We build gas panels for chip-making tools and weld the metal gasket joints into them ourselves. We need a face seal gland for 1/4 in gas line: the half of the joint that is butt welded to the tube and pressed against the gasket by a nut.

1. Volume: 50,000 a year.
2. Tube: 1/4 x 0.035 in to ASTM A269 (6.35 mm outside, 4.57 mm bore), orbitally welded without filler. The weld head needs at least 5 mm of straight outside at tube diameter. The tube often bends just past the weld, so the nut cannot be parked on it.
3. Nuts: our existing 9/16-18 UNF pair, bore 9.1 mm. They push 4.8 mm behind the seal line. The male nut lies wholly behind that plane and is 18.0 mm long. The female thread, 12.76 mm at its crests, must pass over the gland from behind. Nuts turn freely and stay captive after welding.
4. Gasket: 11.9 x 5.6 x 0.7 mm, in annealed 316L (150 HV at most), nickel or copper. The opposite half seals on a 7.85 mm circle. Our gasket retainer clips over an 11.4 mm diameter.
5. Tightening: 1/8 turn past finger tight, 1/4 turn on copper; about 5.5 kN of clamp.
6. Pressure: 300 bar working, 450 bar proof at room temperature, and vacuum to 1e-8 mbar.
7. Helium leakage: 1e-8 std cm³/s at most.
8. Gases: nitrogen, hydrogen, silane and dry chlorine. Wetted surfaces Ra 0.3 µm or better, no trapped pockets, nowhere narrower than the tube.
9. Bake-out at 400 °C.
10. Overall length: 34 mm at most.
11. The gland stays in the line for life and must reseal on a new gasket after every opening.

The maker is a general precision metalworking firm with presses, machining, grinding, welding and finishing, and has outside suppliers for castings, forgings, sintered parts, heat treatment and coatings.

**Design reasoning**

**What the joint does to the gland**

Two loads matter. The nut clamps with 5.5 kN. On a 7.85 mm circle, 24.7 mm round, that is 223 N per mm of seal line. The gas pushes back over the same circle: 30 MPa x 48.4 mm² = 1.45 kN at working pressure and 2.2 kN at proof. The clamp therefore stays well ahead, and the head of the gland is sized by the nut. The weld end is sized by the gas, because its wall has to match a thin tube.

The seal has the hardest job. It must push a metal gasket into plastic flow, then do it again on the next gasket without changing shape. That will decide the material.

**Where the nut goes during welding**

The nut has to be on the gland before the weld is made, and it cannot wait on the tube. A short gland of, say, 24 mm is tempting. With the male nut pushed up against the head, its tail would then be 24 - 4.8 - 18.0 = 1.2 mm from the weld face, and the weld head could not get in. So the gland has to be long enough to park the whole nut and still show a free stub.

I make it 30.5 mm long. The parked nut ends 7.7 mm from the weld face. The stub is 6.4 mm long at 6.35 mm diameter, and after the edge break and the blend at its root about 6.0 mm of it is straight.

Next, what lies under the nut? One option is to carry the tube diameter right up to the head, perhaps as a turned head welded to a piece of tube. In a 9.1 mm bore a 6.35 mm stem lets the nut hang 1.375 mm off centre, which leaves about 0.08 mm of flat thrust face on one side. It also adds a weld to the gas path. I thicken the stem to an 8.9 mm shank instead, in one piece with the rest. The nut has 0.2 mm of play on diameter, enough to turn on the shank.

A cone leads from stub to shank so the nut slides on without catching. I set it 30° off the face, which uses 0.74 mm of length; 45° would use 1.28 mm. Both its edges are rounded at 0.4 mm. The full shank diameter starts about 7.4 mm from the weld face, 0.3 mm before the parked nut's tail.

**The head**

The nut pushes on a collar whose rear face is 4.8 mm behind the seal line. The female thread must pass over it, and the nut can shift 0.1 mm sideways on the shank. At 12.65 mm the collar would clear the thread crests by only 0.055 mm a side, so the thread could touch it and a burred nut might catch. I make it 12.5 mm, which clears them by 0.13 mm a side. It is far larger than the nut's bore, so the nut is captive once both ends of the tube are welded.

With 0.25 mm edge radii, the flat thrust face ends at 12.0 mm diameter. Against a 9.1 mm bore that leaves 48 mm², so the nut bears at about 114 MPa. The collar is 1.6 mm thick. Even if the whole clamp force sheared it off around the 11.4 mm nose in front, the stress would be 5,500 / (π x 11.4 x 1.6) = 96 MPa.

The inside corner under the collar needs a radius. On a plain shank a 0.25 mm radius would reach out to 4.70 mm from the axis, and the nut's bore edge is at 4.55 mm, so a sharp-edged nut would ride on the radius. I cut a relief 1.0 mm wide and 0.25 mm deep beside the collar. The radius then ends at 4.45 mm, level with the shank, and the nut seats flat.

The nose is 11.4 mm for the retainer, with a 0.5 mm chamfer to lead it on. It leaves 0.68 mm a side inside the female thread for the retainer's fingers.

**A bead meant to outlast its gaskets**

The seal line is a round bead, 0.8 mm in radius, with its crest on 7.85 mm and 0.4 mm proud of the face. That height keeps the face off the gasket. On copper, a quarter turn at 18 threads per inch is 0.35 mm. If all of it went into the gasket, each bead would sink 0.18 mm and the face would still be 0.22 mm clear.

An annealed steel gasket with 205 MPa yield flows at about three times that, 615 MPa, so 223 N/mm makes a contact band about 0.36 mm wide. A round bead starts to yield under its skin at a mean pressure of roughly 1.4 times its own yield strength. In 316L as soft as the gasket that is 287 MPa, so the bead would flatten along with the gasket. In strain-hardened 316L with at least 515 MPa yield it is 720 MPa. A gasket at the 150 HV limit can press harder than that, up to about 150 x 9.81 = 1,470 MPa, so the bead may yield a little under its skin. I ask for 230 HV at least on the bead's circle, half as hard again as the hardest gasket, which puts full flow at about 2,260 MPa. These sums don't show that the bead keeps its form over many gaskets; a trial has to.

Inside the bead, a flat face would leave a dead slot 0.4 mm high under the gasket's inner edge. I slope the face into the bore with a flare 30° off the face, and blend it with 0.25 mm radii, so this space opens towards the flow.

**The weld end**

The bore is 4.6 mm straight through. With a 6.35 mm outside the wall is 0.875 mm. At 30 MPa the hoop stress at the bore is 30 x (3.175² + 2.3²) / (3.175² - 2.3²) = 96 MPa. The combined stress there is √3 x 30 x 3.175² / (3.175² - 2.3²) = 109 MPa, or 164 MPa at proof.

The weld anneals the end of the stub, so I cannot count the cold work there. Plain 316L guarantees only 170 MPa when annealed, too close to 164. I buy bar certified as both 316 and 316L. That certificate covers the bar as hardened, so the order also asks for at least 205 MPa on an annealed sample of each melt. Sulfur is held to 0.005 to 0.012%, to match high-purity tube in a weld with no filler. The weld face stays square, with only 0.15 mm and 0.1 mm edge breaks.

**Making 50,000 from hard bar**

Turning wastes about two thirds of the bar: a 12.5 mm cylinder of this length weighs 30 g and the gland 11 g. Hot forging, casting or sintering would save metal but would give a soft bead. Cold heading would still leave the bore, thrust face and bead to be machined. I turn it.

The first chucking cuts the weld end. Diameters rise towards the collar, and the relief has a 30° ramp that a slim insert can follow. The second grips the plain shank in a collet and cuts nose, flare and bead. One small tool finishes the bead, and its two passes run onto the crest along the tangent, so no step is left there.

The bore is 6.4 diameters deep and open at both ends, so it can be reamed and then honed. Electropolishing takes 0.015 mm off every face, so I turn the stub to 6.38 mm and hone the bore to 4.57 mm. Tumbling is ruled out because it would dent the bead and round the weld face.

Nothing is bought in except the bar and a shipping cap for the bead. The installer slides on the nut, removes the cap, purges and welds, fits the gasket, tightens by angle and tests with helium.

**Check against the brief**

The model that follows shows the gland alone, without its cap. The trial with the existing nuts, the other tests below, the annealed strength and the buyer's answer on gaskets for baked lines hold up its release.

1. 50,000 a year: suits bar turning; cycle time not costed.
2. Tube and weld head: met, about 6.0 mm straight against the 5 mm needed, with the nut parked on the shank. The bore is 0.015 mm a side larger than the tube's, a small step at the weld.
3. Nuts: met, except that free turning is not sure. The collar clears the thread by (12.76 - 12.5) / 2 = 0.13 mm a side, and the nut's side play on the shank takes 0.1 mm of that. Only 0.03 mm is left for a tilted nut or a thread off centre to its bore, so free turning must be tried with the existing nuts.
4. Gasket and retainer: met, crest on 7.85 mm, nose 11.4 mm.
5. Clamp: met at the collar, 114 MPa against 515 MPa yield; whether the bead keeps its form comes under 11. There is no hard stop, so an over-turned nut over-squeezes the gasket; the note packed with each gland must give the turns, 1/8 past finger tight and 1/4 on copper.
6. Pressure: met if the annealed samples show their 205 MPa, against 165 MPa at proof with the thinnest wall that the polishing spread leaves. The gland's own rating is 351 bar at room temperature, where the stub sees 129 MPa. Vacuum to be tested.
7. Leakage: to be tested.
8. Wetted path: no narrower than the tube, met at 4.59 mm with the lightest polish, as long as honing runs no more than 0.02 mm small; no closed pockets. Ra 0.25 µm is specified, to be tested. I use standard bar, not remelted, so some inclusions may open as pits. 316L suits the four gases as long as they are dry, and chlorine only when cool.
9. Bake-out: all metal, and 400 °C should not anneal the bead; hardness after baking to be tested. The joint can be baked this hot only with a steel gasket: nickel bears 316 °C and copper 204 °C, so with those the target is missed. Every joint baked at 400 °C must therefore get a steel gasket, the hardest of the three on the bead; can the buyer keep nickel and copper out of those lines?
10. Length: met, 30.5 mm against 34 mm.
11. Resealing: to be tested over repeated gaskets, with steel ones at 150 HV among them; if the bead flattens, the bar must be harder. A radial scratch on the bead cannot be repaired; the gland is cut off and replaced. To guard against that, a note packed with each gland asks for the shipping cap to be kept clean and put back on the bead whenever the joint stands open.

design.py (build123d, millimetres) builds the pieces and their assembly, and ends with product, the parts list, where each made piece names the folder of its shop programs. Its other words: bodies: what moves as one, the first standing still; order: each copy with the way it comes from, and how far; part_of: the larger machine; yearly: how many are made in a year; spec: the ratings, loads, sizes and flows of such a product.

FILE: design.py
"""Long gland of a metal gasket face seal fitting: 1/4 in face, 1/4 in tube butt weld."""
from math import acos, atan, cos, degrees, radians, sin, tan

from build123d import *

LENGTH = 30.5
EDGE_R = 0.25

# Strain-hardened bar: the bead is half as hard again as an annealed gasket of 150 HV, and keeps its form
YIELD_MPA = 515  # at least
ANNEALED_MPA = 205  # at least, on an annealed sample of each melt, as the weld anneals the stub
HARDNESS_HV = 230  # at least, on the bead's circle
SULFUR = (0.005, 0.012)  # per cent, to match the high-purity tube in a weld without filler

# All sizes hold after electropolishing, which brings bore, flare and bead to Ra 0.25
POLISH = 0.015  # taken off every face, within 0.005

# Weld end: butts against 1/4 x 0.035 in tube to ASTM A269
STUB_D = 6.35
STUB_L = 6.4
WELD_EDGE_R = 0.15
BORE_EDGE_R = 0.1
BORE_D = 4.6  # one diameter right through

# Shank: turns in the 9.1 bore of a 1/4 in face seal nut; the relief keeps the root radius clear of the nut
SHANK_D = 8.9
STEP_ANGLE = 30  # off the face
STEP_R = 0.4
RELIEF_D = 8.4
RELIEF_W = 1.0
RELIEF_ANGLE = 30  # off the axis

# Head of a 1/4 in face seal: the collar passes the nut's 9/16-18 UNF thread, the nose takes a gasket retainer
HEAD_L = 4.8
COLLAR_D = 12.5  # clears the thread by more than the nut's side play on the shank
COLLAR_T = 1.6
NOSE_D = 11.4
NOSE_CHAMFER = 0.5

# Bead of a 1/4 in face seal: presses into an 11.9 x 5.6 x 0.7 metal gasket
BEAD_D = 7.85  # at the crest
BEAD_R = 0.8
BEAD_H = 0.4  # proud of the face
FLARE_ANGLE = 30  # off the face

# Places along the axis, from the weld face
SHANK_Z = STUB_L + (SHANK_D - STUB_D) / 2 * tan(radians(STEP_ANGLE))
THRUST_Z = LENGTH - HEAD_L
RELIEF_Z = THRUST_Z - RELIEF_W
RAMP_Z = RELIEF_Z + (SHANK_D - RELIEF_D) / 2 / tan(radians(RELIEF_ANGLE))
NOSE_Z = THRUST_Z + COLLAR_T
FACE_Z = LENGTH - BEAD_H
BEAD_W = 2 * BEAD_R * sin(acos(1 - BEAD_H / BEAD_R))
FLARE_D = BEAD_D - BEAD_W
MOUTH_Z = FACE_Z - (FLARE_D - BORE_D) / 2 * tan(radians(FLARE_ANGLE))


def rims(part, *corners):
    """The circular edges that pass through these (radius, z) corners of the section."""
    circles = part.edges().filter_by(GeomType.CIRCLE).filter_by(Plane.XY)
    return [min(circles, key=lambda edge: edge.distance_to((r, 0, z))) for r, z in corners]


def make_gland():
    """Axis along z, the weld face on z = 0."""
    bore, stub, shank, relief = BORE_D / 2, STUB_D / 2, SHANK_D / 2, RELIEF_D / 2
    collar, nose = COLLAR_D / 2, NOSE_D / 2
    foot, lip, mouth = ((BEAD_D + BEAD_W) / 2, FACE_Z), (FLARE_D / 2, FACE_Z), (bore, MOUTH_Z)
    with BuildPart() as gland:
        # The wall: bead, flare, bore, stub, step, shank, relief, collar, nose
        with BuildSketch(Plane.XZ):
            with BuildLine():
                ThreePointArc(foot, (BEAD_D / 2, LENGTH), lip)
                Polyline(lip, mouth, (bore, 0), (stub, 0), (stub, STUB_L), (shank, SHANK_Z),
                         (shank, RELIEF_Z), (relief, RAMP_Z), (relief, THRUST_Z), (collar, THRUST_Z),
                         (collar, NOSE_Z), (nose, NOSE_Z), (nose, FACE_Z), foot)
            make_face()
        revolve(axis=Axis.Z)
        # Edge breaks at the weld face
        fillet(rims(gland, (stub, 0)), WELD_EDGE_R)
        fillet(rims(gland, (bore, 0)), BORE_EDGE_R)
        # Step
        fillet(rims(gland, (stub, STUB_L), (shank, SHANK_Z)), STEP_R)
        # Relief and collar
        fillet(rims(gland, (relief, RAMP_Z), (relief, THRUST_Z), (collar, THRUST_Z), (collar, NOSE_Z), (nose, NOSE_Z)), EDGE_R)
        # Lead-in for the retainer
        chamfer(rims(gland, (nose, FACE_Z)), NOSE_CHAMFER)
        # Blends beside the bead and into the bore
        fillet(rims(gland, foot, lip, mouth), EDGE_R)
    return gland.part


TILT = atan((COLLAR_D - SHANK_D) / 2 / (THRUST_Z - SHANK_Z))
LYING = Location((0, 0, SHANK_D / 2 * cos(TILT) - SHANK_Z * sin(TILT)), (0, 90 - degrees(TILT), 0))
FORWARD = Vector(cos(TILT), 0, sin(TILT))
RATED_BAR = 351


def on_axis(z):
    return list(LYING.position + FORWARD * z)


if __name__ == "__main__":
    gland = make_gland()
    assembly = Compound(children=[
        LYING * gland,  # Gland-1
    ])

product = {
    "name": "Face seal gland, 1/4 in face, 1/4 in tube butt weld",
    "yearly": 50000,
    "part_of": "high-purity gas line",
    # ASTM A276 condition S, certified as both 316 and 316L: the stub keeps 205 MPa where the weld anneals it
    "pieces": {"Gland": {"folder": "gland", "material": "stainless steel 316L", "finish": "polished stainless steel"}},
    "bodies": {"gland": ["Gland-1"]},
    "order": [{"put": ["Gland-1"]}],
    "spec": {
        # A bare gland with no thread: it becomes a male or a female end by the nut, sold separately
        "mates": [["Gland-1", "face seal 1/4 male", on_axis(LENGTH), list(FORWARD)],
                  ["Gland-1", "butt weld 1/4 x 0.035 in", on_axis(0), list(-FORWARD)]],
        "size": [LENGTH, COLLAR_D, COLLAR_D],
        "grams": 11,
        "bar": RATED_BAR,  # at room temperature, less when hot
        "mbar": 1e-9,
        "range_c": [-20, 538],  # the gland alone: a nickel gasket bears 316, a copper one 204
        "bake_c": 450,
        "vacuum": ["Gland-1"],
        "wetted": ["Gland-1"],
        "meets": ["N2", "H2", "SiH4", "Cl2"],  # dry gases only, chlorine only cool
        "loads": [{"in": "Gland-1", "bar": RATED_BAR}],  # the nut also clamps collar to bead with about 5.5 kN
        "flows": [{"of": "nitrogen", "bar": RATED_BAR, "in": on_axis(1), "out": on_axis(FACE_Z - 1), "bore": BORE_D}],
    },
}
